A carmaker needs a brake master cylinder with its own fluid reservoir for a family car with a vacuum brake booster. It turns the booster rod's push into pressure in two separate circuits, so that a leak in one leaves the other working. Owners check the fluid from outside. Mechanics open the reservoir by hand and top it up without unplugging or twisting a wire. A 12 V lamp warns of low fluid, and the brake lights take their signal here. Some cars also draw clutch fluid through a hose of 7 mm bore; on the others that connection must be shut.

The booster has two M8 studs 104 mm apart, on a 45° line through the bore's axis, the lower one to the car's left. Its locating bore is 42 mm across and 12 mm deep. Behind that is room 36 mm across, to 55 mm from the face. Its rod is 14 mm thick, round-ended and adjustable. Two 6 mm steel lines bring M12x1 nuts and DIN 74234 bubble flares.

The maker is a brake-parts firm with machining, forging, pressing, moulding, joining, heat treatment, coating and assembly. It can buy any usual casting, extrusion, spring or electrical part.

| Item | Target or limit |
|---|---|
| Yearly volume | 300,000 |
| Fluid | DOT 4, −40 to 120 °C |
| Pressure | 100 bar in use; 150 bar proof, no yielding |
| Delivery | 5.5 cm³ or more per circuit |
| Rod | Up to 40 mm travel; up to 4.5 kN at 100 bar |
| At rest | Both circuits open to the reservoir; shut within 2.5 mm of rod travel |
| Fluid between level marks | 150 ml or more |
| Kept for one circuit if the other leaks | 15 ml or more, car level |
| Low-fluid warning | Within 5 mm of the lower mark |
| Brake-light signal | Within 5 mm of rod travel |
| Pressure bleeding | 2 bar in the reservoir |
| Dry mass | Up to 0.9 kg |
| Room from mounting face and bore axis | 175 mm ahead, 160 above, 55 below, 95 left, 55 right |

# The design

### Bore and stroke

Rod force limits the bore from above and rod travel limits it from below. I compare three inch sizes.

| Bore | Result |
|---|---|
| 23.81 mm | 445 mm² × 10 N/mm² = 4.45 kN; springs and drag take it past 4.5 kN |
| 20.64 mm | 335 mm²; the delivery I want needs about 41 mm of travel |
| 22.225 mm | 388 mm²; 3.88 kN plus about 0.18 kN |

I take 22.225 mm with 18 mm of stroke for each circuit. The front circuit loses up to 1.9 mm before it shuts, so it delivers 388 × 16.1 = 6.2 cm³. The rear one delivers 388 × 18 = 7.0 cm³.

At proof pressure the fluid pushes 388 × 15 = 5.8 kN forward on the closed end. The flange must carry that to the two studs.

### Main choices

| Question | Chosen | Alternative, and why it loses |
|---|---|---|
| Where the seals sit | In grooves of the bore; the pistons slide through | Seals on the pistons: their lips would wipe over a refill hole's edge as pressure starts to rise |
| Body metal | Aluminium | Iron: roughly 140 cm³ of body would weigh 1.0 kg, over the limit for the whole unit |
| Springs | Sunk in pockets of the pistons | Between plain piston ends: the pockets' 23 + 11 + 19 mm would lengthen the 131 mm barrel to 184 mm, past 175 |
| Brake-light signal | Magnet on the rear piston, Hall sensor outside | A plunger through the barrel adds a moving part and one more place to seal |
| Level switch | In the cap, with a swivel | A float inside the welded tank could not be replaced |
| Holding the tank | Cross pin | Rubber grip alone: at 2 bar each 21 mm inlet lifts with 346 × 0.2 = 69 N |

### Opening and shutting each circuit

Each piston has a waist 0.7 mm deep with four 2 mm cross holes. At rest the pressure seal's inner lip hangs 0.4 mm clear of the waist's floor, so fluid passes to the tank. After 1.6 mm a 25° ramp meets the lip; if the seal has floated forward in its groove, this takes 1.9 mm. The holes never touch rubber.

On a fast return the seal moves onto a notched crown. Fluid then comes through a relieved land round the piston, with 16 mm² open, and over the outer lip. The other two seals are U-rings with a squeezed heel, so they also hold the vacuum of filling.

### Springs and stops

Both circuits should shut together, so the rear spring must push the front piston without yielding. Its preload is 83 N, against 65 N in the front spring at cut-off and an estimated 12 N of seal drag. A stem and sleeve cage the rear spring at its set length. The front cage stays 1 mm short of open, so its spring holds both pistons back against the snap ring.

Forward, the front piston stops on a shoulder in the body, and the rear piston on the front one. If one circuit leaks, its piston runs to that stop and the other circuit still builds pressure.

### Body and flange

The barrel is 33 mm across. It is thinnest round the 27.5 mm seal grooves, with 2.75 mm left. Thick-wall hoop stress there at 150 bar is 15 × (16.5² + 13.75²)/(16.5² − 13.75²) = 83 MPa. A356-T6 yields at about 210 MPa.

The ears are harder worked. The flange thickens toward the barrel as the bending grows, and a rib runs forward from it. I estimate about 155 MPa at the ears' roots and 180 MPa at single corners, still to be proved by test.

Recesses in the upper side of the bore lead air to the outlets. A 2.5 mm O-ring seals the 42 mm pilot to the booster. Behind the face, the 32 mm tail fits the 36 mm room, the rear piston ends at 48 of the 55 mm, and its 15 mm socket takes the 14 mm rod.

### Tank, marks and reserve

The tank stands on two rubber grommets. The marks are 23 mm apart; over about 8,300 mm², less walls, strainer and float, that holds about 170 ml. A cross wall separates the two feeds up to a sill 12 mm above the floor. The smaller room keeps about 2,700 × 12 = 32 ml.

The clutch spigot draws from above the lower mark, so a burst clutch hose cannot drain the brakes. It is moulded open, and pinched shut hot where no hose is fitted.

### Cap and warning

The ribbed ring turns while the switch housing stands still, so the wires do not twist. The plug can stay on if the harness has about 65 mm of slack for lifting the cap out, which the carmaker has yet to confirm. The reed switch stands dry in a closed probe. A float with a ring magnet slides outside it. The tank breathes round the swivel, outside the switch chamber.

### Pieces and processes

| Pieces | Material | Process and what it asks |
|---|---|---|
| Body | A356-T6 | Gravity die cast, heat treated by the foundry, machined, hard anodised. 2° draft, fillets, stock on fitting faces. Pressure die casting traps gas, which blisters in T6 treatment |
| Pistons | 6061-T6 | Turned, cross drilled, hard anodised; lead-ins for the lips |
| Four seals, grommets | EPDM | Moulded; parting kept off sealing bands |
| Springs | Spring steel, 1.8 mm wire to EN 10270-1 DH | Cold coiled, closed ends; the rear one preset |
| Sleeves; pole washers | DC01 steel | Deep drawn with generous radii; blanked |
| Stems; tank pin | 304 stainless; C10C steel | Cold headed; rolled knurl or thread; pin zinc plated |
| Tank shells | Natural PP | Injection moulded with 2.2 mm walls, hot-plate welded; 1.5 mm melt stock |
| Cap ring, strainer | PP | Injection moulded; shallow undercuts strip off the core |
| Strainer mesh | Woven PP | Die cut, welded in |
| Switch housing, cover | PP-GF30 | Injection moulded, ultrasonically welded |
| Terminals | Brass C260 | Blanked, tinned, moulded into the housing |
| Float | Closed-cell foam | Moulded; thick sections |
| Cap seal | EPDM sheet | Die cut |

Bought in: magnets, reed switch, snap ring, O-ring, Hall sensor and screw, harness plug, and one tube nut with a stub of line for the front outlet.

### Assembly

1. Fold the seals into their grooves, wet with brake fluid.
2. Cage each spring on its piston by pressing in the stem.
3. Slide in the front pack, then the rear, and fit the snap ring.
4. Weld and leak test the tank. Fit grommets, tank and pin.
5. Solder the reed and weld the cover on. Add ring, cap seal and float.
6. Fit strainer, cap, sensor and booster seal.

### Check against the brief

| Target | Verdict |
|---|---|
| 300,000 a year | Processes suit it; rates to be tested |
| DOT 4, −40 to 120 °C | To be tested, hot endurance above all |
| 100 bar use, 150 bar proof | Not met yet: the gap behind the pressure seals is too wide for repeated 150 bar. Body to be tested; estimated peak 180 of 210 MPa |
| Delivery | Met: 6.2 and 7.0 cm³ |
| Rod travel | Met: 36 mm |
| Rod force | Not shown yet: about 4.1 kN, which leaves 0.4 kN for the seals' extra drag under pressure. That drag must be worked out before release, then measured |
| Open at rest, shut within 2.5 mm | Open: met. Shut: 1.6 to 1.9 mm by design; to be tested, as the rear spring has only about 6 N to spare. Loads 5% off in both springs would take about 7 N, so the springs must first be paired by load or the rear preload raised |
| Between marks | Met: about 170 ml |
| Reserve | Met: about 30 ml in the smaller room |
| Low-fluid warning | To be tested; expected within 1 mm of the mark |
| Brake-light signal | To be tested |
| 2 bar bleeding | Not met yet. Roof panels span about 38 mm: 0.2 × 38²/(2 × 2.2²) = 30 MPa, close to PP's yield, and a burst would spray the mechanic. The side walls span as much, and the wall facing the booster nearly 50 mm, so roof and walls must all be strengthened before release, then tested. The ribs for this have to be worked out: they must clear the strainer and float, and shut off no pocket of fluid or air |
| Mass | Met: 0.70 kg |
| Room | Met: 156 ahead, 145 above, 46 below, 83 left, 46 right |

Two more weak spots remain. The refill path leaves a 0.23 mm gap behind each pressure seal. That is about the limit for 80 Shore rubber at 100 bar, and too wide for repeated 150 bar. A seal squeezed into it would lose a brake circuit, so the relieved land must be bored closer to the piston before release. The model doesn't have either change yet: it still has the 0.23 mm gap and the tank's unstrengthened roof and walls. Hot pressure cycling and fast-return tests have to set the new gap, since it takes refill area from the 16 mm². The rear spring reaches 8 × 155 × 14.7/(π × 1.8³) = 995 MPa at full stroke, before the curvature factor. So it is wound from the high-tensile DH grade and preset, and full strokes must stay rare. Its fatigue life, with that factor, is still to be calculated.

design.py (build123d, millimetres) builds the pieces and their assembly, and ends with product, the parts list, where each made piece names the folder of its shop programs. Its other words: bodies: what moves as one, the first standing still; joins: how the copies of a body hold; joints: a tree, each at 0 in the pose drawn; holds_by: the pair that keeps a setting, or hand, or load; flexible: thin and springy; stops: copies that meet at the end of a range; springs: their two ends; cables: drawn only; order: each copy with the way it comes from, and how far; show: about six seconds of the product at work; stands: false if it is held, hung or bolted down; mounted: what a wall, door or bench holds; set: formed after fitting; comes_out: pulls right out; part_of: the larger machine; yearly: how many are made in a year; spec: the ratings, loads, sizes and flows of such a product; lead: screwed in along its way. Part 1 of 2:

FILE: design.py
"""Tandem brake master cylinder, plunger type, with reservoir and level switch."""
from math import cos, radians, sin, tan

from build123d import *


# Sizes are given as the unit sits in the car: y along the bore from the closed end, z up.
# Body casting
DRAFT, BLEND, SMALL_BLEND = 2, 2, 1.5
BARREL_D, NOSE_CHAMFER = 33, 1.2
INLET_Y, INLET_D, INLET_TOP = (56, 98), 27, 33  # rear inlet
LUG_W, LUG_TOP, RIB_W, RIB_TOP = 25, 25, 16, 26
CLAMP_PAD_D, CLAMP_PADS = 9.5, ((11, 22), (57, -20))
OUTLET_Y, OUTLET_LEAN, OUTLET_FACE, OUTLET_D, OUTLET_HEEL = 11.5, 37, 35, 18.5, 11
REAR_OUTLET_Y, REAR_OUTLET_Z, REAR_OUTLET_FACE = 90, 10, 30  # level with the top of the bore, so that air leaves
FLANGE_Y, FLANGE_BACK, FLANGE_SLOPE, NUT_SEAT_R, NUT_SEAT_DRAFT, PAD_T = 122.8, 131, 16, 43, 1.5, 1
HUB_D, EAR_R, EAR_FLANK, EAR_BLEND, PAD_CORNER = 64, 9, 11, 40, (22, -3)
PAD_INSET = 0.4  # the pad's edge stands on the flange's rounded rim, since a ledge beside it would lock in the die
STUD_PITCH, STUD_ANGLE, STUD_HOLE = 104, -45, 9  # for two M8 booster studs
DIMPLE_TIPS, PARTING_W, PARTING_Y = ((32, 122.4, -30), (26, 121.9, -32.5)), 6.5, 42
PILOT_D, PILOT_END, TAIL_D, MOUTH_Y = 42, 141, 32, 152.5
ORING_BORE, ORING_CORD, ORING_Y, ORING_GROOVE = 38, 2.5, 135.5, 3.4
SENSOR_LUG_X, SENSOR_LUG_L, SENSOR_LUG_DROP, SENSOR_WEB_DROP = (3, 14), 18, 28.5, 26.5
SENSOR_Y, SENSOR_Z, SENSOR_SCREW, SENSOR_T = 106, -22, 6, 11
SENSOR_SEAT_Z, SENSOR_SEAT_END, SENSOR_SEAT_W = -17, 2, 19

# Bore, ports and seals
BORE, DRILLED_D, REAMED_Y, STOP_Y, FLOOR_Y = 25.4 * 7 / 8, 22, 13, 12, 6
STROKE = 18  # of each circuit
GROOVE_D, GROOVE_W, FEED_D, FEED_HOLE_AT, LAND, GUIDE_LAND = 27.5, 4.5, 24.5, 2.2, 1, 1.5
HEEL_Y = (46, 101)  # the walls behind the two pressure seals
REFILL_D = 22.6  # the lands between these and the feed grooves are relieved: 16 mm2 stay open round the piston
FEED_Y = [y + LAND for y in HEEL_Y]
LIP_SEALS = ((FEED_Y[0] + GROOVE_W + GUIDE_LAND, 1), (FEED_Y[1] + 2 * GROOVE_W + GUIDE_LAND, -1))  # y of the heel, and the way the lips point
GROOVE_Y = sorted([y - GROOVE_W for y in HEEL_Y] + [min(y, y + lips * GROOVE_W) for y, lips in LIP_SEALS])
SEAL_W, SEAL_LIP, SEAL_WEB, SEAL_EDGE, SEAL_NOTCHES, NOTCH_W = 4.2, 3.6, 1.3, 2, 12, 3
U_RING_W, LIP_FLAT, LIP_BEVEL = 3.9, 0.3, 0.3  # the bevel leads the secondary piston's nose into the separating seal, whose lips face it
LIP_SQUEEZE, HEEL_SQUEEZE = 0.3, 0.15  # a side; wet, the seals drag about 12 N on each piston
CLIP_Y, CLIP_D, CLIP_W, CLIP_T, CLIP_GROOVE = LIP_SEALS[1][0] + 2 * STROKE + 0.5, 23.4, 1.65, 1, 1.1  # flat snap ring for a 7/8 inch bore
RECESSES, RECESS_D, RECESS_SHIFT = ((STOP_Y, 30), (60, 40)), 21, 1.4  # y and length
SOCKET_D, SOCKET_DEPTH, WELL_D, WELL_DEPTH = 21, 9, 18, 14
PORT_D, PORT_PITCH, PORT_THREAD, PORT_DEPTH, PORT_HOLE, PORT_REACH = 12, 1, 9, 11, 3.3, 28  # M12x1 port for a DIN 74234 bubble flare, with its short thread
POINT = tan(radians(31))  # depth of a 118 degree cone per mm of radius

# Pistons and caged springs
PISTON_D, PISTON_LEAD, PISTON_EDGE = BORE - 0.09, 1.5, 0.4  # 0.04 of play once bore and piston are anodised
CUT_OFF, WAIST, WAIST_L, RAMP = 1.6, 0.7, 2.6, tan(radians(25))  # at rest the seal's lip hangs free in a waist, whose rear ramp meets it after the cut-off travel
CROSS_D, CROSS_HOLES = 2, 4
SECONDARY_Y, PRIMARY_Y = STOP_Y + STROKE, 94
SECONDARY_L, PRIMARY_L = PRIMARY_Y - STROKE - SECONDARY_Y, 85
POCKET_D, SEAT_LEAD_D, CAGE_L, SEAT_Y = 17.5, 19.5, 48, (FLOOR_Y, 65)
CAGE_SLACK = 1  # the secondary's cage stays this much closed, so that its spring holds both packs against the snap ring
POCKET_Y = (SEAT_Y[0] + CAGE_L - CAGE_SLACK, SEAT_Y[1] + CAGE_L)
SHANK_D, PUSHROD_D, PUSHROD_DEPTH = 18.5, 15, 45
SECONDARY = {"length": SECONDARY_L, "heel": HEEL_Y[0] - SECONDARY_Y, "pocket": POCKET_Y[0] - SECONDARY_Y,
             "back_depth": SECONDARY_Y + SECONDARY_L - SEAT_Y[1], "shoulder": None}
PRIMARY = {"length": PRIMARY_L, "heel": HEEL_Y[1] - PRIMARY_Y, "pocket": POCKET_Y[1] - PRIMARY_Y,
           "back_depth": PUSHROD_DEPTH, "shoulder": CLIP_Y - PRIMARY_Y}
STEM_D, HEAD_D, HEAD_H, STEM_SPARE = 4, 7, 2, 1  # spare: room before the head at full stroke, and under the tip
PEG_HOLE, PEG_PILOT, PEG_KNURL, PEG_GRIP, PEG_L = 2.9, 2.85, 3, 3.5, 5  # the knurl is drawn plain, over its crests
SINK_D, SINK = 5, tan(radians(60))  # the stem is pressed until its cone seats in a 60 degree countersink, which sets the cage's length
PEG_AT = SINK * (SINK_D - PEG_KNURL) / 2  # below the pocket's floor
HEAD_AT = STROKE + CAGE_SLACK + STEM_SPARE + HEAD_H
PEG_Z = CAGE_L - HEAD_AT + PEG_AT
SLEEVE_T, SLEEVE_BORE, SLEEVE_BEND, SLEEVE_PORT, DISC_D, DISC_HOLE = 0.76, 9.3, 1.4, 3, 17, 4.3
SLEEVE_L = HEAD_AT + SLEEVE_T
POLE_T, MAGNET_D, MAGNET_HOLE, MAGNET_T = 0.91, 15, 5, 3
MAGNET_Y = POCKET_Y[1] - POLE_T - MAGNET_T  # abreast of the sensor at rest
SPRING_D, SPRING_WIRE = 16.5, 1.8
SECONDARY_SPRING = {"active_coils": 10, "free_length": 64, "fitted_length": CAGE_L - CAGE_SLACK - SLEEVE_T}  # 60 N fitted, 65 N at cut-off, 120 N at full stroke
PRIMARY_SPRING = {"active_coils": 8.5, "free_length": 63.5, "fitted_length": CAGE_L - SLEEVE_T - MAGNET_T - 2 * POLE_T}  # 83 N fitted, so both circuits shut together; 155 N at full stroke

# Tube nut and brake line, heights from the port's face
NUT_AF, NUT_HEX_L, NUT_THREAD, LINE_D, LINE_BORE, LINE_END = 11, 5, (-7, 5), 6, 4, 12.5
NUT_COLLAR = (13.5, 1.2)
NUT_NOSE_D, FLARE_D, FLARE_Z = 10.4, 8.6, -9.5

# Brake light sensor
SENSOR_CASE, SENSOR_CASE_AT = (25, 17.5, 5), (-5.5, -4)
SENSOR_SOCKET, SENSOR_SOCKET_AT, SENSOR_PIN_PITCH = (12, 8, 3), (-12.5, -4), 3  # 3.5 clear of the screw's head, for the wall of a sealed plug
SCREW_L, SCREW_HEAD_D, SCREW_KEY, SCREW_KEY_DEPTH = 20, 10, 5, 3.3  # ISO 4762

# Reservoir
WALL, TANK_DRAFT, RIB_DRAFT, TANK_EDGE = 2.2, 1, 0.6, 5
COLLAR_Z, SUMP_Z, TANK_Z, SEAM_Z, ROOF_Z, SHOULDER_Z, RIM_Z = 35, 38.5, 53.5, 97.5, 107.5, 112.5, 125.5
PLAN = ((35.5, 20, 9), (35.5, 103.5, 8), (14, 126, 15), (-39, 126, 12), (-39, 0, 10), (-28, -21, 7), (4, -14, 7), (4, 6, 6))  # x, y, radius
SIDE_X = PLAN[0][0]
RELIEF, RELIEF_Y = ((0, 48), (-6, 59.5), (-15, 60), (-45, 94), (-60, 94), (-60, 48)), -1  # x, z: the step under the tank's nose
LINE_ROOM_D = 16  # a scoop keeps the tank 5 clear of the front brake line
CORNER_CUT = Plane((35, 84, TANK_Z), z_dir=(-2, -1, 1.2))  # room for the booster
SEAM_W, SEAM_T, TABS = 2, 1.2, ((45, 108), (54, 104.5))  # y and top of the two tabs on the upper shell
LOWER_RIB, UPPER_RIB, FLASH_W = 0.6, 0.9, 1.5  # each wall stands past its flange as a weld rib, and the flash is trapped between the flanges
MELT = 1.5  # what the hot plate takes off the two ribs together; the lower shell is moulded this much taller
SUMP_D, SUMP_TAIL_D, COLLAR_D, DISH_D, DISH_DEPTH = 38, 30, 29, 40, 3
NOZZLE_D, NOZZLE_BORE, NOZZLE_L, GROMMET_SQUEEZE = 13, 9, 13, 0.35
PARTITION_T, SILL_Z = 1.5, 68  # the sill between the two reserves is lower than the float, so a leak in either closes the switch
PARTITIONS = ((20, -6, 50, TANK_Z), (60, -14, 14, SUMP_Z), (77, -4, 4, SILL_Z), (108, -9, 9, SUMP_Z))  # y, the slot's sides and its foot
PIN_X, PIN_Y, PIN_Z, PIN_D, PIN_L, PIN_LEAD = -12, 74, 19, 4, 34, 0.8
PIN_THREAD, PIN_PITCH, PIN_GRIP, PIN_TAPPED, PIN_HOLE, PIN_SEAT_D = 5, 0.8, 9, 11, 4.2, 8  # the pin screws into the lug until its head seats there
PIN_RELIEF_D, PIN_RELIEF = 5.2, 1.5  # room in the lug for the plain neck between the pin's head and its rolled thread
PIN_HEAD_D, PIN_HEAD_H, PIN_KEY, PIN_KEY_DEPTH = 7, 6.5, 3, 2.5
EAR_X, EAR_T, EAR_W, EAR_TIP, EAR_RIB, SLOT_L, SLOT_W = 16.3, 3.6, 12.5, 9, 12, 11, 6
EAR_WAIST, EAR_WAIST_Z = 8.5, (24, 37)
EAR_BORES = ((0, PIN_D + 0.2), (180, PIN_HEAD_D + 0.2))  # one ear rides on the pin's tip
CHEEK_T, CHEEK_W, CHEEK_TIP = 1.1, 10, 14  # on the inside of each ear, where the pin bears
SPIGOT_Y, SPIGOT_Z, SPIGOT_D, SPIGOT_BORE = 94, 81, 7.5, (4, 4.9)
CHANNEL_Y = (SPIGOT_Y - 8, SPIGOT_Y + 6)
BARB_X, BARB_D, TIP_X, TIP_D, TIP_L, TIP_TAB, TIP_TAB_T = 59, 9.5, 70, 7, 13, (9.5, 8), 1.8
MIN_Z, MAX_Z, MARK_X, MARK_BAR, MARK_POINTER, MARK_DEPTH = 77.5, 100.5, -18, (10, 1.4), 3.5, 0.8
NECK_Y, NECK_D, NECK_BORE, SHOULDER_D = 42, 42, 36.5, 46
CAP_PITCH, CAP_TURNS, THREAD_Z, NECK_THREAD, RING_THREAD, FLANK_SHIFT = 4, 1.5, -8.5, 1.35, 0.8, 1.28
LEDGE_D, LEDGE_DEPTH, STRAINER_D, STRAINER_FOOT, STRAINER_L, STRAINER_T = 38.5, 2, 35.5, 33, 65, 1.4
AIR_SLOT_W, AIR_SLOT_L, FINGER_W, FINGER_TOP, STRAINER_BARB, BARB_RAMP = 6, 20, 3.2, -10.2, 18.8, 2
SIEVE_HOLE, SIEVE_HOLES, SIEVE_R, MESH_D, MESH_T = 9.4, 4, 7.8, 28.8, 0.3

# Cap and level switch, heights from the neck's rim
RING_D, RING_Z, RING_TOP, FLUTES, FLUTE_Z, FLUTE_W, FLUTE_DEPTH = 53, -12, 3.6, 12, -9, 8.5, 1.8
RING_BORE, RING_HOLE, RING_WEB, SWIVEL_D, BEAD, BEAD_W, BEAD_Z, VENT_W = 45, 26, 2, 25.7, 0.7, 11, 2.4, 1.2
GASKET_D, GASKET_HOLE, GASKET_T = 43, 25, 2  # squeezed to 1.6
SWITCH_D, SWITCH_TURN, PLATE_Z, PLATE_T, COVER_H = 44, 18.5, 4.2, 3, 4
COVER_D, COVER_T, DIRECTOR = 41.6, 1.7, 0.4  # the cover is drawn standing on its weld ridge, and sinks as that melts
LEG_X, LEG_Y, LEG_W, LEG_T, LEG_Z, LEG_RIB_X = -3, -36, 15, 2.4, -17.5, -4
BRIDGE_W, SHROUD, SHROUD_L, SHROUD_T, CATCH_AT, CATCH_W, CATCH_PLAY = (11, 26), (13, 8.4), 14, 1.2, 6, 3, 0.4
BLADE_T, BLADE_W, BLADE_PITCH, BLADE_L = 0.61, 1.5, 5, 8  # tabs of a sealed 1.5 mm two-way connector
STRIP_W, STRIP_END, ANCHOR_D, TRAY_D = 3.6, -6.3, 1.4, 22  # the tray's floor is closed under the terminals, and keeps the fluid out of the switch
STRIP_X = (BLADE_PITCH - BLADE_W + STRIP_W) / 2
ANCHOR_AT, SOLDER_Y = (STRIP_X, -15), -8.2
PROBE_ROOT, PROBE_D, PROBE_NECK, PROBE_BARB, PROBE_T = 14, 10.4, 8, 9.2, 1.5
REED_D, REED_L, REED_Z, LEAD_D, LEAD_X, LEAD_L, LEAD_SPLAY = 5, 17, -47.5, 0.6, 1.3, 9, 15
FLOAT_D, FLOAT_H, FLOAT_BORE, FLOAT_POCKET, FLOAT_TRAVEL, FLOAT_MAGNET = 26, 16, 8.8, 4.5, 7, (18, 12, 3)
FLOAT_Z = REED_Z - FLOAT_MAGNET[2] / 2 + FLOAT_TRAVEL  # under the magnet, afloat; it sinks 2 as the level falls to the lower mark, and the reed closes
PROBE_END = FLOAT_Z + FLOAT_POCKET - FLOAT_H - FLOAT_TRAVEL
BLADE_Z, COVER_Z = PLATE_Z + PLATE_T / 2, PLATE_Z + PLATE_T
PLUG, PLUG_L, BOOT_L, BOOT_X, BOOT_Z, WIRE_D = (19, 13), 25, 8, -1.5, 3, 1.8
LOCK, LOCK_Z = (8, 2.6, 4), 9.5
LATCH_W, LATCH_T, LATCH_ROOT, TONGUE_L, TONGUE_T, LOCK_TRAVEL = 6, 0.9, -18, 5.5, 1.2, 3  # 6 N on the lever lifts the latch 0.9

ROLL, PITCH, LIFT = 13.2, 5.7, 23.9

FRONT_PORT = Pos(0, OUTLET_Y, 0) * Rot(0, -OUTLET_LEAN, 0) * Pos(0, 0, OUTLET_FACE)
REAR_PORT = Pos(-REAR_OUTLET_FACE, REAR_OUTLET_Y, REAR_OUTLET_Z) * Rot(0, -90, 0)
RECESS = Rot(0, -OUTLET_LEAN, 0) * Pos(0, 0, RECESS_SHIFT)
SENSOR = Pos(SENSOR_LUG_X[0], SENSOR_Y, SENSOR_Z)
SENSOR_PLUG = Plane((-SENSOR_T, *SENSOR_SOCKET_AT), x_dir=(0, 0, 1), z_dir=(-1, 0, 0)).location
PIN = Pos(PIN_X, PIN_Y, PIN_Z) * Rot(0, 90, 0)
SPIGOT = Pos(0, SPIGOT_Y, SPIGOT_Z) * Rot(0, 90, 0)
CAP = Pos(0, NECK_Y, RIM_Z)
SWITCH = CAP * Rot(0, 0, SWITCH_TURN)
SOCKET = SWITCH * Pos(0, LEG_Y, BLADE_Z)
TERMINALS = [Pos(0, 0, BLADE_Z) * Rot(0, turn, 0) for turn in (0, 180)]
POSE = Pos(0, 0, LIFT) * Rot(PITCH, 0, 0) * Rot(0, ROLL - 90, 0)
UP = (Align.CENTER, Align.CENTER, Align.MIN)
DOWN = (Align.CENTER, Align.CENTER, Align.MAX)


def station(y, way=1):
    """A place on the bore's axis, with its z toward the mouth, or toward the closed end."""
    return Pos(0, y, 0) * Rot(-90 * way, 0, 0)


def across(y):
    """A sketch plane across the bore, with x and z as its axes. It faces the closed end."""
    return Plane.XZ.offset(-y)


def outline(*corners):
    """A face through corners (u, v); a third number rounds that corner."""
    with BuildSketch() as sketch:
        with BuildLine():
            Polyline([c[:2] for c in corners], close=True)
        make_face()
        for u, v, radius in (c for c in corners if len(c) == 3):
            fillet(sketch.vertices().sort_by_distance((u, v, 0))[0], radius)
    return sketch.sketch


def section(*corners):
    """A half section through corners (r, z), to revolve about z."""
    return Plane.XZ * outline(*corners)


def thread(root_d, height, z):
    """The cap's thread, rising from z: outward on the neck, inward (a negative height) in the ring."""
    r, sunk, tip = root_d / 2, 0.3 if height > 0 else -0.3, 1 - abs(height) / 2
    profile = section((r - sunk, z - 1.15), (r + height + 0.05, z - tip), (r + height, z + tip), (r - sunk, z + 1.15))
    with BuildPart() as ridge:
        with BuildLine():
            Helix(CAP_PITCH, CAP_PITCH * CAP_TURNS, r, center=(0, 0, z))
        sweep(profile, is_frenet=True)
    return ridge.part


def flange_outline():
    a = radians(EAR_FLANK)
    u, v = STUD_PITCH / 2 + EAR_R * sin(a), EAR_R * cos(a)
    with BuildSketch() as sketch:
        Polygon((u, v), (0, v + u * tan(a)), (-u, v), (-u, -v), (0, -v - u * tan(a)), (u, -v), rotation=STUD_ANGLE)
        with PolarLocations(STUD_PITCH / 2, 2, STUD_ANGLE):
            Circle(EAR_R)
        Circle(HUB_D / 2)
        fillet([p for p in sketch.vertices() if abs(Vector(p).length - HUB_D / 2) < 0.01], EAR_BLEND)
    return sketch.sketch


def pad_outline():
    """The raised face of the lower ear."""
    with BuildSketch() as sketch:
        offset(flange_outline(), -PAD_INSET)
        with Locations(PAD_CORNER):
            Rectangle(STUD_PITCH, STUD_PITCH, rotation=DRAFT, align=(Align.MIN, Align.MAX), mode=Mode.INTERSECT)
        fillet(sketch.vertices().sort_by(Axis.Y)[-2:], 3)
    return sketch.sketch


def flange_plate(shape, y):
    """A plate with its nut seats, left as cast, at y. It thickens from there toward the barrel, as the studs' moment grows."""
    rise, fall = NUT_SEAT_R * tan(radians(FLANGE_SLOPE)), (STUD_PITCH - NUT_SEAT_R) * tan(radians(NUT_SEAT_DRAFT))
    with BuildPart() as plate:
        face = outline((0, y - rise), (NUT_SEAT_R, y, 8), (STUD_PITCH, y + fall), (STUD_PITCH, FLANGE_BACK), (0, FLANGE_BACK))
        revolve(Rot(0, -90, 0) * face, Axis.Y)
        extrude(across(FLANGE_BACK) * shape, FLANGE_BACK, mode=Mode.INTERSECT)
    return plate.part

def body_form():
    """The outside of the body as cast, with stock on its nose. Its die opens along z."""
    grow, (x0, x1) = tan(radians(DRAFT)), SENSOR_LUG_X
    with BuildPart() as flange:
        add(flange_plate(flange_outline(), FLANGE_Y))
        rim = flange.faces().filter_by(lambda face: abs(face.normal_at().Y) < 0.01)
        fillet([e for e in rim.edges() if e.bounding_box().max.Y < FLANGE_BACK - 1], 1)
        with Locations(station(FLANGE_BACK - 1)):
            Cylinder(BARREL_D / 2, FLANGE_BACK - INLET_Y[1], rotation=(0, 0, 130), align=DOWN)
        fillet(flange.edges(Select.NEW), 2 * BLEND)
        # A web runs on to the sensor's lug
        web = outline((x0 + 1, 0), (x0 + 1.7, -SENSOR_WEB_DROP, 3.5), (x1 - 1.7, -SENSOR_WEB_DROP, 3.5), (x1 - 1, 0))
        extrude(across(FLANGE_Y) * web, FLANGE_Y - SENSOR_Y)
        fillet(flange.edges(Select.NEW), 2 * SMALL_BLEND)
        add([Rot(0, turn, 0) * flange_plate(pad_outline(), FLANGE_Y - PAD_T) for turn in (0, 180)])
    with BuildPart() as sensor_lug:
        with Locations((x1, SENSOR_Y, -SENSOR_LUG_DROP)):
            Box(x1 - x0 + 0.5, SENSOR_LUG_L, SENSOR_LUG_DROP, align=(Align.MAX, Align.CENTER, Align.MIN))
        draft(sensor_lug.faces().filter_by(Axis.Z, reverse=True), Plane.XY.offset(-SENSOR_LUG_DROP), -DRAFT)
        fillet(sensor_lug.edges().filter_by(Axis.X).group_by(Axis.Z)[0], 7)
        fillet(sensor_lug.faces().sort_by(Axis.X)[-1].edges().sort_by(Axis.Z)[:-1], 1)
    with BuildPart() as body:
        with Locations(station(-5)):
            Cylinder(BARREL_D / 2, FLANGE_BACK + 5, rotation=(0, 0, 130), align=UP)
        with Locations([(0, y) for y in INLET_Y]):
            Cone(INLET_D / 2 + INLET_TOP * grow, INLET_D / 2, INLET_TOP, rotation=(0, 0, 90), align=UP)
        fillet(body.edges(Select.NEW), BLEND)
        # The front outlet's boss leans, and has a square heel
        r, heel = OUTLET_D / 2 + OUTLET_FACE * grow, OUTLET_HEEL + OUTLET_FACE * grow
        with BuildSketch(Plane(FRONT_PORT).offset(-OUTLET_FACE)):
            Circle(r)
            add(outline((0, r), (-heel, r, 2), (-heel, -r, 2), (0, -r)))
        extrude(amount=OUTLET_FACE, taper=DRAFT)
        fillet(body.edges(Select.NEW), BLEND)
        for y, z in CLAMP_PADS:
            revolve(Pos(0, y, 0) * section((0, 0), (CLAMP_PAD_D / 2 + abs(z) * grow, 0), (CLAMP_PAD_D / 2, z, 1), (0, z)), Axis((0, y, 0), (0, 0, 1)))
            fillet(body.edges(Select.NEW), SMALL_BLEND)
        add(sensor_lug.part)
        fillet(body.edges(Select.NEW), SMALL_BLEND)
        add(flange.part)
        # The pin's lug between the inlets, and the rib that takes the flange's bending through a wide blend
        for y0, y1, width, top, blend in ((*INLET_Y, LUG_W, LUG_TOP, SMALL_BLEND), (INLET_Y[1], FLANGE_Y, RIB_W, RIB_TOP, 2 * SMALL_BLEND)):
            foot = width / 2 + top * grow
            extrude(across(y1) * outline((foot, 0), (width / 2, top, 3), (-width / 2, top, 3), (-foot, 0)), y1 - y0)
            fillet(body.edges(Select.NEW), blend)
        # The rear outlet's boss stands on the parting
        r, top = OUTLET_D / 2, REAR_OUTLET_Z + OUTLET_D / 2
        boss = outline((r + top * grow, 0), (r, top, r - 1), (-r, top, r - 1), (-r - top * grow, 0))
        extrude(Pos(0, REAR_OUTLET_Y) * (Plane.YZ * boss), REAR_OUTLET_FACE, dir=(-1, 0, 0))
        fillet(body.edges(Select.NEW).filter_by_position(Axis.Z, 0.1, LUG_TOP), 1)
        # A low band runs along the parting
        r, w = BARREL_D / 2, PARTING_W / 2
        extrude(across(FLANGE_Y) * outline((r - 1, -w), (r, -w), (r + 0.2, 0), (r, w), (r - 1, w)), FLANGE_Y - PARTING_Y)
    return body.part


def make_body():
    with BuildPart() as body:
        add(body_form())
        # Faced nose and the sensor's seat
        r = BARREL_D / 2
        revolve(outline((0, 0), (r - NOSE_CHAMFER, 0), (r, NOSE_CHAMFER), (r + 5, NOSE_CHAMFER), (r + 5, -10), (0, -10)), Axis.Y, mode=Mode.SUBTRACT)
        with BuildSketch(Plane.YZ.offset(SENSOR_LUG_X[0])), Locations((SENSOR_Y + SENSOR_SEAT_END - SENSOR_LUG_L, SENSOR_SEAT_Z - SENSOR_SEAT_W / 2)):
            SlotCenterToCenter(2 * SENSOR_LUG_L, SENSOR_SEAT_W)
        extrude(amount=-5, mode=Mode.SUBTRACT)
        # Pilot with the booster seal's groove, and the tail that guides the primary piston
        r, root, y0, y1 = PILOT_D / 2, ORING_BORE / 2, ORING_Y - ORING_GROOVE / 2, ORING_Y + ORING_GROOVE / 2
        revolve(outline((0, FLANGE_BACK), (r, FLANGE_BACK), (r, y0), (root, y0), (root, y1), (r, y1), (r, PILOT_END - 1), (r - 1, PILOT_END),
                        (TAIL_D / 2, PILOT_END), (TAIL_D / 2, MOUTH_Y), (0, MOUTH_Y)), Axis.Y)
        # Spring seat with its lead-in, the secondary piston's stop and the bore; then grooves and relieved lands
        with BuildSketch():
            seat, lead, r = POCKET_D / 2, SEAT_LEAD_D / 2, BORE / 2
            add(outline((0, FLOOR_Y), (seat, FLOOR_Y), (seat, STOP_Y - (lead - seat) * POINT), (lead, STOP_Y), (DRILLED_D / 2, STOP_Y),
                        (DRILLED_D / 2, REAMED_Y), (r, REAMED_Y), (r, MOUTH_Y - 1), (r + 1, MOUTH_Y), (0, MOUTH_Y)))
            for starts, d, width in ((GROOVE_Y, GROOVE_D, GROOVE_W), (HEEL_Y, REFILL_D, LAND), (FEED_Y, FEED_D, GROOVE_W),
                                     ([CLIP_Y + CLIP_T - CLIP_GROOVE], CLIP_D, CLIP_GROOVE)):
                with Locations([(0, y) for y in starts]):
                    Rectangle(d / 2, width, align=Align.MIN)
        revolve(axis=Axis.Y, mode=Mode.SUBTRACT)
        # A recess leads fluid and air from each pressure seal past its piston to the outlet
        for y, length in RECESSES:
            with Locations(RECESS * station(y)):
                Cylinder(RECESS_D / 2, length, align=UP, mode=Mode.SUBTRACT)
        # Inlets with their feed drillings, and the two outlets
        with Locations([(0, y, INLET_TOP) for y in INLET_Y]):
            CounterBoreHole(WELL_D / 2, SOCKET_D / 2, SOCKET_DEPTH, WELL_DEPTH)
        with Locations([(0, y + FEED_HOLE_AT, 0) for y in FEED_Y]):
            Cylinder(PORT_HOLE / 2, INLET_TOP, align=UP, mode=Mode.SUBTRACT)
        for port in (FRONT_PORT, REAR_PORT):
            r, core, hole = PORT_D / 2, (PORT_D - PORT_PITCH) / 2, PORT_HOLE / 2
            seat = section((0, 0), (r, 0), (r, -PORT_THREAD), (core, -PORT_THREAD), (core, -PORT_DEPTH),
                           (hole, -PORT_DEPTH - (core - hole) * POINT), (hole, -PORT_REACH), (0, -PORT_REACH))
            revolve(port * seat, Axis(port), mode=Mode.SUBTRACT)
        # Holes for the studs, the reservoir pin and the sensor's screw
        with BuildSketch(across(FLANGE_BACK)), PolarLocations(STUD_PITCH / 2, 2, STUD_ANGLE):
            Circle(STUD_HOLE / 2)
        extrude(amount=FLANGE_BACK - FLANGE_Y + PAD_T, mode=Mode.SUBTRACT)
        pin = section((0, -2), (PIN_SEAT_D / 2, -2), (PIN_SEAT_D / 2, 0), (PIN_RELIEF_D / 2, 0), (PIN_RELIEF_D / 2, PIN_RELIEF),
                      (PIN_THREAD / 2, PIN_RELIEF), (PIN_THREAD / 2, PIN_TAPPED), (PIN_HOLE / 2, PIN_TAPPED), (PIN_HOLE / 2, PIN_L), (0, PIN_L))
        revolve(PIN * pin, Axis(PIN), mode=Mode.SUBTRACT)
        with Locations(SENSOR):
            Cylinder(SENSOR_SCREW / 2, BARREL_D, rotation=(0, 90, 0), mode=Mode.SUBTRACT)
        # Two dimples beside the lower stud
        with Locations([Pos(tip) * station(0) for tip in DIMPLE_TIPS]):
            Cone(3, 0, 3 * POINT, align=DOWN, mode=Mode.SUBTRACT)
    return body.part


def waist_end(heel):
    """Where the ramp starts to rise from the waist's floor, from the piston's nose."""
    return heel - SEAL_EDGE + CUT_OFF - (WAIST - LIP_SQUEEZE) / RAMP


def piston_outside(length, heel, shoulder):
    """Corners (r, z) from the waist to the back, which is stepped down on the primary."""
    r, shank, end, edge = PISTON_D / 2, SHANK_D / 2, waist_end(heel), PISTON_EDGE
    waist = [(r, end - WAIST_L - WAIST / RAMP), (r - WAIST, end - WAIST_L), (r - WAIST, end), (r, end + WAIST / RAMP)]
    if shoulder:
        return waist + [(r, shoulder - edge), (r - edge, shoulder), (shank, shoulder), (shank, length - edge), (shank - edge, length)]
    return waist + [(r, length - edge), (r - edge, length)]


def piston(length, heel, pocket, back_depth, shoulder):
    """A plunger with its nose at z = 0: spring pocket, stem hole, cross holes in the waist, and a socket for the pushrod or a seat for the next sleeve."""
    r, seat, lead, peg = PISTON_D / 2, POCKET_D / 2, SEAT_LEAD_D / 2, PEG_HOLE / 2
    hole, floor = pocket + PEG_AT + PEG_L + STEM_SPARE, length - back_depth
    if shoulder:
        back = [(PUSHROD_D / 2, length), (PUSHROD_D / 2, floor), (0, floor - POINT * PUSHROD_D / 2)]
    else:
        back = [(lead, length), (seat, length - (lead - seat) * POINT), (seat, floor), (0, floor)]
    with BuildPart() as part:
        revolve(section((0, hole + POINT * peg), (peg, hole), (peg, pocket + SINK * (SINK_D / 2 - peg)), (SINK_D / 2, pocket), (seat, pocket), (seat, 0),
                        (r - PISTON_EDGE, 0), (r, PISTON_LEAD), *piston_outside(length, heel, shoulder), *back))
        with Locations((0, 0, waist_end(heel) - WAIST_L / 2)), PolarLocations(r, CROSS_HOLES):
            Cylinder(CROSS_D / 2, r, rotation=(0, 90, 0), mode=Mode.SUBTRACT)
    return part.part


def make_primary_piston():
    return piston(**PRIMARY)


def make_secondary_piston():
    return piston(**SECONDARY)


def make_pressure_seal():
    """Drawn free, with its heel at z = 0. On a fast return it moves forward onto its notched crown, and fluid passes behind the heel and over the outer lip."""
    r, rim, lip, edge = PISTON_D / 2, GROOVE_D / 2, SEAL_LIP, SEAL_EDGE + LIP_FLAT
    with BuildPart() as seal:
        revolve(section((r + 0.35, edge), (r + 1.25, edge), (r + 1.2, SEAL_W), (r + 0.4, SEAL_W)))
        with PolarLocations(r, SEAL_NOTCHES):
            Box(SEAL_W, NOTCH_W, SEAL_W, align=UP, mode=Mode.SUBTRACT)
        revolve(section((r + 0.25, 0), (rim - 0.4, 0), (rim + LIP_SQUEEZE, lip - LIP_FLAT), (rim + LIP_SQUEEZE, lip), (rim - 0.5, lip),
                        (rim - 0.95, SEAL_WEB, 0.2), (r + 1.25, SEAL_WEB, 0.2), (r + 1.25, edge),
                        (r - LIP_SQUEEZE, edge), (r - LIP_SQUEEZE, SEAL_EDGE), (r + 0.25, SEAL_EDGE - 0.9)))
    return seal.part


def make_lip_seal():
    """A U-ring, drawn free, with its heel at z = 0. The heel is squeezed between piston and groove, so it also holds the vacuum of filling."""
    r, rim, end = PISTON_D / 2, GROOVE_D / 2, U_RING_W
    flank = [(-0.15, 0), (HEEL_SQUEEZE, 0.5), (HEEL_SQUEEZE, 0.8), (-0.15, SEAL_WEB), (-0.1, end - 1.3),
             (LIP_SQUEEZE, end - LIP_BEVEL - LIP_FLAT), (LIP_SQUEEZE, end - LIP_BEVEL), (LIP_SQUEEZE - LIP_BEVEL, end), (-0.55, end), (-1, SEAL_WEB + 0.3, 0.3)]
    with BuildPart() as seal:
        revolve(section(*[(rim + u, *rest) for u, *rest in flank], *[(r - u, *rest) for u, *rest in reversed(flank)]))
    return seal.part


def stem_shank(knurl_d):
    """Corners (r, z) of the stem's cone, knurled peg and pointed pilot."""
    r, pilot, end = knurl_d / 2, PEG_PILOT / 2, PEG_Z + PEG_L
    return [*((u, PEG_Z - SINK * (u - PEG_KNURL / 2)) for u in (STEM_D / 2, r)), (r, PEG_Z + PEG_GRIP), (pilot, PEG_Z + PEG_GRIP + 0.2),
            (pilot, end - 0.6), (pilot - 0.35, end), (0, end)]


def make_stem():
    with BuildPart() as stem:
        revolve(section((0, -HEAD_H), (HEAD_D / 2, -HEAD_H, 0.5), (HEAD_D / 2, 0, 0.3), (STEM_D / 2, 0, 0.2), *stem_shank(PEG_KNURL)))
    return stem.part


def pin_outline(thread_d):
    """Corners (r, z) of the reservoir pin: a tall head, a short thread and a long plain tip."""
    head, r, tip = PIN_HEAD_D / 2, thread_d / 2, PIN_D / 2
    return [(0, -PIN_HEAD_H), (head - 0.4, -PIN_HEAD_H), (head, 0.4 - PIN_HEAD_H), (head, -0.4), (head - 0.2, 0), (r, 0), (r, PIN_GRIP),
            (tip, PIN_GRIP + 0.5), (tip, PIN_L - PIN_LEAD), (tip - PIN_LEAD / 2, PIN_L), (0, PIN_L)]


def make_reservoir_pin():
    with BuildPart() as pin:
        revolve(section(*pin_outline(PIN_THREAD)))
        with BuildSketch(Plane.XY.offset(-PIN_HEAD_H)):
            RegularPolygon(PIN_KEY / 2, 6, major_radius=False)
        extrude(amount=PIN_KEY_DEPTH, mode=Mode.SUBTRACT)
    return pin.part


def make_spring_sleeve():
    r, t, bend = SLEEVE_BORE / 2, SLEEVE_T, SLEEVE_BEND
    with BuildPart() as sleeve:
        revolve(section((DISC_D / 2, 0), (DISC_D / 2, t), (r + t, t, bend), (r + t, SLEEVE_L, bend + t), (DISC_HOLE / 2, SLEEVE_L),
                        (DISC_HOLE / 2, SLEEVE_L - t), (r, SLEEVE_L - t, bend), (r, 0, bend + t)))
        with Locations((0, 0, SLEEVE_L / 4)):
            Cylinder(SLEEVE_PORT / 2, DISC_D, rotation=(0, 90, 0), mode=Mode.SUBTRACT)
    return sleeve.part


def ring(outer, inner, height):
    with BuildPart() as part:
        Cylinder(outer / 2, height, align=UP)
        Hole(inner / 2)
    return part.part


def make_primary_spring():
    return ring(SPRING_D, SPRING_D - 2 * SPRING_WIRE, PRIMARY_SPRING["fitted_length"])


def make_secondary_spring():
    return ring(SPRING_D, SPRING_D - 2 * SPRING_WIRE, SECONDARY_SPRING["fitted_length"])


def make_pole_washer():
    return ring(DISC_D, DISC_HOLE, POLE_T)


def make_ring_magnet():
    return ring(MAGNET_D, MAGNET_HOLE, MAGNET_T)


def make_snap_ring():
    with BuildPart() as clip:
        r = CLIP_D / 2
        revolve(section((r - CLIP_W, 0), (r, 0), (r, CLIP_T), (r - CLIP_W, CLIP_T)), revolution_arc=335)
    return clip.part


def make_booster_seal():
    with BuildPart() as seal:
        Torus((ORING_BORE + ORING_CORD) / 2, ORING_CORD / 2)
    return seal.part


def make_grommet():
    """Drawn free; its flange lies on the inlet boss at z = 0."""
    inner, outer, top = NOZZLE_D / 2 - GROMMET_SQUEEZE, SOCKET_D / 2 + GROMMET_SQUEEZE, COLLAR_Z - INLET_TOP
    low = 1 - SOCKET_DEPTH
    with BuildPart() as grommet:
        revolve(section((inner + 1, top), (inner, top - 2), (inner, low + 1), (inner + 0.5, low), (outer - 1, low), (outer, low + 1.5),
                        (outer, -1), (SOCKET_D / 2, 0), (INLET_D / 2, 0), (INLET_D / 2, top, 0.8)))
    return grommet.part


def make_tube_nut():
    """z = 0 is the face of the port."""
    (low, high), hole, top = NUT_THREAD, LINE_D / 2 + 0.1, NUT_THREAD[1] + NUT_HEX_L
    d, t = NUT_COLLAR
    with BuildPart() as nut:
        revolve(section((0, FLARE_Z), (NUT_NOSE_D / 2, FLARE_Z), (NUT_NOSE_D / 2, low), (PORT_D / 2, low), (PORT_D / 2, high - t),
                        (d / 2, high - t, 0.3), (d / 2, high, 0.3), (0, high)))
        with BuildSketch(Plane.XY.offset(high)):
            RegularPolygon(NUT_AF / 2, 6, major_radius=False)
        extrude(amount=NUT_HEX_L)
        revolve(section((NUT_AF / 2 - 0.2, top), (NUT_AF / 2 + 1.5, top - 1), (NUT_AF / 2 + 1.5, top)), mode=Mode.SUBTRACT)
        Hole(hole)
    return nut.part


def make_line_stub():
    """Its bubble flare lies on the cone of the port."""
    cone = [(d / 2, -PORT_DEPTH - (PORT_D - PORT_PITCH - d) / 2 * POINT) for d in (LINE_BORE, FLARE_D)]
    with BuildPart() as line:
        revolve(section(*cone, (FLARE_D / 2, FLARE_Z), (LINE_D / 2, FLARE_Z), (LINE_D / 2, LINE_END), (LINE_BORE / 2, LINE_END)))
    return line.part


def catch():
    """The ramp that a plug's latch rides over. It stands on z = 0, on a socket that opens toward -y from y = 0."""
    ramp = outline((-CATCH_AT, 0), (-CATCH_AT, 0.8), (-CATCH_AT - 0.6, 0.8), (-CATCH_AT - 3, 0))
    return extrude(Plane.YZ * ramp, CATCH_W / 2, both=True, mode=Mode.PRIVATE)


def make_brake_light_sensor():
    """Its origin is on the screw's axis, at the face of the lug."""
    long, wide, _ = SENSOR_SOCKET
    with BuildPart() as sensor:
        with BuildSketch(Plane.YZ), Locations(SENSOR_CASE_AT):
            RectangleRounded(*SENSOR_CASE)
        extrude(amount=-SENSOR_T)
        fillet(sensor.edges().group_by(Axis.X)[0], 1)
        with Locations(Plane.YZ):
            Hole(SENSOR_SCREW / 2 + 0.2)
        # Socket for the car's harness, with a key and a catch
        with BuildSketch(Plane(SENSOR_PLUG)):
            RectangleRounded(*SENSOR_SOCKET)
            offset(amount=-1, mode=Mode.SUBTRACT)
            with Locations((-long / 2, 0)):
                Rectangle(1.6, 1.2)
        extrude(amount=BLADE_L)
        add(SENSOR_PLUG * Pos(0, -wide / 2, -2) * Rot(90, 0, 180) * catch())
    return sensor.part


def make_sensor_terminal():
    """One of the sensor's three terminals: supply, earth and signal."""
    with BuildPart() as blade:
        Box(BLADE_W, BLADE_T, BLADE_L - 2, align=UP)
    return blade.part

def make_sensor_screw():
    with BuildPart() as screw:
        Cylinder(SCREW_HEAD_D / 2, SENSOR_SCREW, align=UP)
        Cylinder(SENSOR_SCREW / 2, SCREW_L, align=DOWN)
        with BuildSketch(Plane.XY.offset(SENSOR_SCREW)):
            RegularPolygon(SCREW_KEY / 2, 6, major_radius=False)
        extrude(amount=-SCREW_KEY_DEPTH, mode=Mode.SUBTRACT)
    return screw.part


def tank_plan(inset=0):
    """The tank's outline in the plane of the weld."""
    with BuildSketch(Plane.XY.offset(SEAM_Z)) as plan:
        add(outline(*PLAN))
        if inset:
            offset(amount=-inset)
    return plan.sketch


def tub(inset):
    """The outside of the lower shell or, inset by the wall, the room in it."""
    with BuildPart() as relief:
        with BuildSketch(Plane((0, RELIEF_Y + inset, 0), x_dir=(1, 0, 0), z_dir=(0, -1, -tan(radians(DRAFT))))):
            add(outline(*[(x, z, 4) for x, z in RELIEF]))
            if inset:
                offset(amount=inset)
        extrude(amount=30)
        fillet(relief.faces().sort_by(Axis.Y)[-1].edges(), 3 + inset)
    with BuildPart() as part:
        extrude(tank_plan(inset), TANK_Z + inset - SEAM_Z)
        draft(part.faces().filter_by(Axis.Z, reverse=True), Plane.XY.offset(SEAM_Z), -TANK_DRAFT)
        fillet(part.edges().group_by(Axis.Z)[0], TANK_EDGE - inset)
        split(bisect_by=CORNER_CUT.offset(inset))
        fillet(part.faces().sort_by(Axis(CORNER_CUT.location))[0].edges(), 4 - inset)
        add(relief.part, mode=Mode.SUBTRACT)
        fillet(part.edges(Select.NEW), 2.5 - inset)
        with BuildPart() as sump:
            w, tail = SUMP_D / 2, SUMP_TAIL_D / 2
            with BuildSketch(Plane.XY.offset(SUMP_Z + inset)):
                add(outline((w, INLET_Y[0] - w, w - 1), (w, PIN_Y + 10, w), (tail - 4, INLET_Y[1] + tail, tail - 3),
                            (4 - tail, INLET_Y[1] + tail, tail - 3), (-w, PIN_Y + 10, w), (-w, INLET_Y[0] - w, w - 1)))
                if inset:
                    offset(amount=-inset)
            extrude(amount=TANK_Z - SUMP_Z)
            draft(sump.faces().filter_by(Axis.Z, reverse=True), Plane.XY.offset(SUMP_Z), -DRAFT)
            fillet(sump.edges().group_by(Axis.Z)[0], 3 - inset)
        floor = part.faces().filter_by(Axis.Z).sort_by(Axis.Z)[1]
        fillet(floor.inner_wires()[0].edges(), TANK_EDGE + inset)
        # The floor is dished under the strainer
        r, z = DISH_D / 2 - inset, TANK_Z - DISH_DEPTH + inset - RIM_Z
        revolve(CAP * section((0, z), (r, z, 2.8 - inset), (r + 1, z + 4), (0, z + 4)), Axis(CAP))
        # A channel leads down to the clutch spigot
        y0, y1, z = CHANNEL_Y[0] + inset, CHANNEL_Y[1] - inset, SPIGOT_Z - 5 + inset
        with BuildPart() as channel:
            with BuildSketch(Plane.YZ.offset(SIDE_X + SEAM_W - inset)):
                add(outline((y0, SEAM_Z), (y0 + 2, z, 3 - inset), (y1 - 0.5, z, 3 - inset), (y1, SEAM_Z)))
            extrude(amount=-SEAM_W - 1)
            draft(channel.faces().sort_by(Axis.X)[-1], Plane.XY.offset(SEAM_Z), -RIB_DRAFT)
        with Locations(FRONT_PORT):
            Cylinder(LINE_ROOM_D / 2 + inset, SEAM_Z, rotation=(0, 0, 180), align=UP, mode=Mode.SUBTRACT)
    return part.part


def level_mark(z, way, beyond=1):
    """A bar and a pointer, engraved in the tank's front wall."""
    (x0, y0, _), (x1, y1, _) = PLAN[5:7]
    along = Vector(x1 - x0, y1 - y0).normalized()
    wall = Plane(Vector(x0, y0, SEAM_Z) + along * (MARK_X - x0), x_dir=along, z_dir=(along.Y, -along.X, way * tan(radians(TANK_DRAFT))))
    with BuildPart() as mark:
        with BuildSketch(wall.offset(-MARK_DEPTH)), Locations((0, z - SEAM_Z)):
            Rectangle(*MARK_BAR)
            add(outline((0, 0), (MARK_POINTER, MARK_POINTER * way), (-MARK_POINTER, MARK_POINTER * way)))
        extrude(amount=MARK_DEPTH + beyond, dir=(0, -1, 0))
    return mark.part


def ear_cuts(turn, bore, beyond=1):
    """The pin's hole in an ear, the slot sunk round it, and the waist above them."""
    (z0, z1), w, inside = EAR_WAIST_Z, EAR_WAIST / 2, EAR_X - EAR_T / 2 - 1.5 * CHEEK_T
    with BuildPart() as cuts:
        with BuildSketch(Plane.YZ.offset(EAR_X)), Locations((0, PIN_Z + (SLOT_W - SLOT_L) / 2)):
            SlotOverall(SLOT_L, SLOT_W, rotation=90)
        extrude(amount=EAR_T / 2 + beyond)
        with BuildSketch(Plane.YZ.offset(inside)):
            add(outline((w + 3, z0), (w + 3, z1), (w, z1 - 2, 2), (w, z0 + 4, 3)))
            mirror(about=Plane.YZ)
            with Locations((0, PIN_Z)):
                Circle(bore / 2)
        extrude(amount=EAR_X + EAR_T / 2 + beyond - inside)
    return Pos(0, PIN_Y) * Rot(0, 0, turn) * cuts.part


def partitions(way):
    """The cross walls on one side of the weld. Each has a slot for fluid and air."""
    depth = SEAM_Z - SUMP_Z
    half, root = PARTITION_T / 2, PARTITION_T / 2 + depth * tan(radians(RIB_DRAFT))
    with BuildPart() as walls:
        for y, x0, x1, sill in PARTITIONS:
            wedge = outline((y - half, SEAM_Z), (y + half, SEAM_Z), (y + root, SEAM_Z + way * depth), (y - root, SEAM_Z + way * depth))
            extrude(Plane.YZ * wedge, 2 * SIDE_X, both=True)
            end = ROOF_Z if way > 0 else sill
            extrude(across(y) * outline((x1 + 1, SEAM_Z), (x1, end), (x0, end), (x0 - 1, SEAM_Z)), WALL, both=True, mode=Mode.SUBTRACT)
    return walls.part


def channel_pad():
    """Here the weld runs out to the flange's edge, round the spigot's channel."""
    with BuildSketch(Plane.XY.offset(SEAM_Z)) as pad, Locations((SIDE_X - 1, CHANNEL_Y[0])):
        Rectangle(SEAM_W + 1, CHANNEL_Y[1] - CHANNEL_Y[0], align=Align.MIN)
    return pad.sketch


def make_lower_shell(welded=True):
    """The clutch spigot is moulded open; for cars with an automatic gearbox its tip is pinched shut hot, after the tank's leak test."""
    with BuildPart() as ears:
        with Locations((EAR_X, PIN_Y, EAR_TIP)):
            Box(EAR_T, EAR_W, SUMP_Z + 3 - EAR_TIP, align=UP)
        draft(ears.faces().filter_by(Axis.Z, reverse=True), Plane.XY.offset(PIN_Z), -RIB_DRAFT)
        fillet(ears.edges().filter_by(Axis.X).group_by(Axis.Z)[0], 4.5)
        fillet(ears.edges().filter_by_position(Axis.Z, 0, SUMP_Z), 0.8)
        with BuildSketch(Plane.XY.offset(CHEEK_TIP)), Locations((EAR_X - EAR_T / 2, PIN_Y)):
            Rectangle(2 * CHEEK_T, CHEEK_W)
        extrude(amount=SUMP_Z + 1 - CHEEK_TIP, taper=-RIB_DRAFT)
        with Locations((EAR_X + EAR_T / 2, PIN_Y, SUMP_Z + 3)):
            Cone(0.9, 1.2, EAR_RIB, align=DOWN)
        mirror(about=Plane.YZ)
        add([ear_cuts(*ear) for ear in EAR_BORES], mode=Mode.SUBTRACT)
    with BuildPart() as shell:
        add(tub(0))
        extrude(Pos(0, 0, -LOWER_RIB) * tank_plan(-SEAM_W), -SEAM_T)
        with Locations([(0, y, COLLAR_Z) for y in INLET_Y]):
            Cone(COLLAR_D / 2 - 0.2, COLLAR_D / 2, 5, align=UP)
            Cone(NOZZLE_D / 2 - 0.15, NOZZLE_D / 2, NOZZLE_L, align=DOWN)
        chamfer(shell.edges().group_by(Axis.Z)[0], 0.7)
        add(ears.part)
        # Clutch spigot, barbed for a 7 mm hose
        end, flat = TIP_X + TIP_L, TIP_X + TIP_L - TIP_TAB[1]
        tip = [(TIP_D / 2, flat + 1.5, 2.5), (0, flat + 1.5)] if welded else [(TIP_D / 2, end), (0, end)]
        revolve(SPIGOT * section((0, SIDE_X), (SPIGOT_D / 2, SIDE_X), (SPIGOT_D / 2, BARB_X), (BARB_D / 2, BARB_X + 0.5),
                                 (BARB_D / 2 - 0.2, BARB_X + 5, 10), (TIP_D / 2, TIP_X), *tip), Axis(SPIGOT))
        if welded:
            with BuildSketch(across(SPIGOT_Y)), Locations(((flat + end) / 2, SPIGOT_Z)):
                RectangleRounded(*TIP_TAB, 0.6, rotation=90)
            extrude(amount=TIP_TAB_T / 2, both=True)
        add([tub(WALL) - partitions(-1), level_mark(MIN_Z, -1)], mode=Mode.SUBTRACT)
        with BuildPart(mode=Mode.SUBTRACT):
            with Locations(SPIGOT * Pos(0, 0, end)):
                Cone(SPIGOT_BORE[0] / 2, SPIGOT_BORE[1] / 2, end - SIDE_X + 1, align=DOWN)
            if welded:
                split(bisect_by=Plane.YZ.offset(flat - 0.5), keep=Keep.BOTTOM)
        with Locations([(0, y, COLLAR_Z + WALL) for y in INLET_Y]):
            Cone(COLLAR_D / 2 - WALL - 0.2, COLLAR_D / 2 - WALL, 5, align=UP, mode=Mode.SUBTRACT)
            Cone(NOZZLE_BORE / 2 - 0.2, NOZZLE_BORE / 2, NOZZLE_L + WALL, align=DOWN, mode=Mode.SUBTRACT)
        # Walls and partitions are moulded with stock for the hot plate, which ends as flash on both sides of the weld
        land = shell.faces().sort_by(Axis.Z)[-1]
        if welded:
            extrude(offset(land, FLASH_W, mode=Mode.PRIVATE) & tank_plan(-FLASH_W), LOWER_RIB, dir=(0, 0, -1))
            extrude(tank_plan(-FLASH_W) - tank_plan() - channel_pad(), UPPER_RIB, dir=(0, 0, 1))
        else:
            extrude(land, MELT)
    return shell.part


def dome(inset):
    """The outside of the upper shell or, inset by the wall, the room in it."""
    with BuildPart() as part:
        extrude(tank_plan(inset), ROOF_Z - inset - SEAM_Z)
        draft(part.faces().filter_by(Axis.Z, reverse=True), Plane.XY.offset(SEAM_Z), TANK_DRAFT)
        fillet(part.edges().group_by(Axis.Z)[-1], TANK_EDGE - inset)
    return part.part


def make_upper_shell():
    roof, shoulder, flange, grow = ROOF_Z - RIM_Z, SHOULDER_Z - RIM_Z, SEAM_Z + UPPER_RIB + SEAM_T, 0.15
    with BuildPart() as shell:
        extrude(Pos(0, 0, UPPER_RIB) * tank_plan(-SEAM_W), SEAM_T)
        extrude(channel_pad(), UPPER_RIB + SEAM_T)
        for y, top in TABS:
            with BuildSketch(Plane.XY.offset(flange)), Locations((SIDE_X - 2, y)):
                RectangleRounded(7, 2.2, 0.8)
            extrude(amount=top - flange, taper=TANK_DRAFT)
        add(dome(0))
        add(dome(WALL) - partitions(1), mode=Mode.SUBTRACT)
        with BuildPart(mode=Mode.PRIVATE) as neck:
            revolve(section((0, roof), (SHOULDER_D / 2 + grow, roof), (SHOULDER_D / 2, shoulder), (NECK_D / 2, shoulder + 0.5, 0.6), (NECK_D / 2, 0), (0, 0)))
            add(thread(NECK_D, NECK_THREAD, THREAD_Z))
        add(CAP * neck.part)
        inside = SHOULDER_D / 2 - WALL
        revolve(CAP * section((0, roof - WALL), (inside + grow, roof - WALL), (inside, shoulder - 2), (NECK_BORE / 2 + grow, shoulder),
                              (NECK_BORE / 2, -LEDGE_DEPTH), (LEDGE_D / 2, -LEDGE_DEPTH), (LEDGE_D / 2, 0), (0, 0)), Axis(CAP), mode=Mode.SUBTRACT)
        add(level_mark(MAX_Z, 1), mode=Mode.SUBTRACT)
    return shell.part


def air_slots():
    """Two windows above the upper mark, each with a spring finger standing in it."""
    w, finger = AIR_SLOT_W / 2, FINGER_W / 2
    side = [(finger, FINGER_TOP), (finger + 0.2, -AIR_SLOT_L), (w, -AIR_SLOT_L), (w + 0.4, STRAINER_T)]
    return extrude(Plane.YZ * outline(*side, *[(-y, z) for y, z in reversed(side)]), LEDGE_D / 2, both=True, mode=Mode.PRIVATE)


def make_strainer():
    """Its flange lies on the neck's ledge at z = 0. A finger lifts it out by the bead in its mouth."""
    t, top, foot = STRAINER_T, STRAINER_D / 2, STRAINER_FOOT / 2
    with BuildPart() as strainer:
        revolve(section((0, -STRAINER_L), (foot, -STRAINER_L, 2), (top, 0), (LEDGE_D / 2 - 0.2, 0), (LEDGE_D / 2 - 0.2, t),
                        (top - t - 0.5, t), (top - t - 0.6, 0.4), (top - t, -0.2), (foot - t, t - STRAINER_L, 0.6), (0, t - STRAINER_L)))
        with BuildSketch(Plane.XY.offset(-STRAINER_L)), PolarLocations(SIEVE_R, SIEVE_HOLES):
            Circle(SIEVE_HOLE / 2)
        extrude(amount=t, mode=Mode.SUBTRACT)
        add(air_slots(), mode=Mode.SUBTRACT)
        # The barb on each finger snaps under the neck, and has a ramp both ways
        crest = FINGER_TOP - BARB_RAMP
        barb = section((top - 1, FINGER_TOP), (top - 0.4, FINGER_TOP), (STRAINER_BARB, crest), (STRAINER_BARB, crest - 0.5), (top - 1, crest - 5))
        extrude([barb.face(), barb.face().rotate(Axis.Z, 180)], FINGER_W / 2 - 0.3, both=True)
    return strainer.part


def make_strainer_mesh():
    with BuildPart() as mesh:
        Cylinder(MESH_D / 2, MESH_T, align=UP)
    return mesh.part


def make_cap_ring():
    r, under, hole = RING_D / 2, RING_TOP - RING_WEB, RING_HOLE / 2
    with BuildPart() as cap:
        revolve(section((hole, under + 1), (hole + 1, under + 1), (hole + 1, under), (RING_BORE / 2, under, 0.8), (RING_BORE / 2 + 0.2, RING_Z),
                        (r, RING_Z, 0.8), (r - 0.3, -0.5), (r - 3.5, RING_TOP), (hole, RING_TOP)))
        for place in PolarLocations(r, FLUTES):
            with BuildSketch(Plane(place).offset(FLUTE_Z)):
                RectangleRounded(2 * FLUTE_DEPTH, FLUTE_W, 1.6)
            extrude(amount=RING_TOP - RING_Z, taper=-TANK_DRAFT, mode=Mode.SUBTRACT)
        add(thread(RING_BORE, -RING_THREAD, THREAD_Z - FLANK_SHIFT))
    return cap.part


def make_cap_seal():
    return ring(GASKET_D, GASKET_HOLE, GASKET_T)


def socket_room():
    """The hollow of the connector's shroud."""
    with BuildPart() as room:
        with BuildSketch(across(LEG_Y - SHROUD_L)), Locations((0, BLADE_Z)):
            RectangleRounded(SHROUD[0] - 2 * SHROUD_T, SHROUD[1] - 2 * SHROUD_T, 3 - SHROUD_T)
        extrude(amount=-SHROUD_L, taper=RIB_DRAFT)
    return room.part


def terminal_outline():
    """A blade for the plug, and a wide strip whose end takes one lead of the reed switch."""
    x0, x1, tip = (BLADE_PITCH - BLADE_W) / 2, (BLADE_PITCH + BLADE_W) / 2, LEG_Y - BLADE_L
    corners = [(x0, tip), (x1, tip), (x1, LEG_Y + 2), (x0 + STRIP_W, LEG_Y + 5), (x0 + STRIP_W, STRIP_END), (x0, STRIP_END)]
    return [(x, y, 0.5) for x, y in corners]


def make_terminal():
    with BuildPart() as terminal:
        extrude(outline(*terminal_outline()), BLADE_T / 2, both=True)
        with Locations(ANCHOR_AT):
            Hole(ANCHOR_D / 2)
    return terminal.part
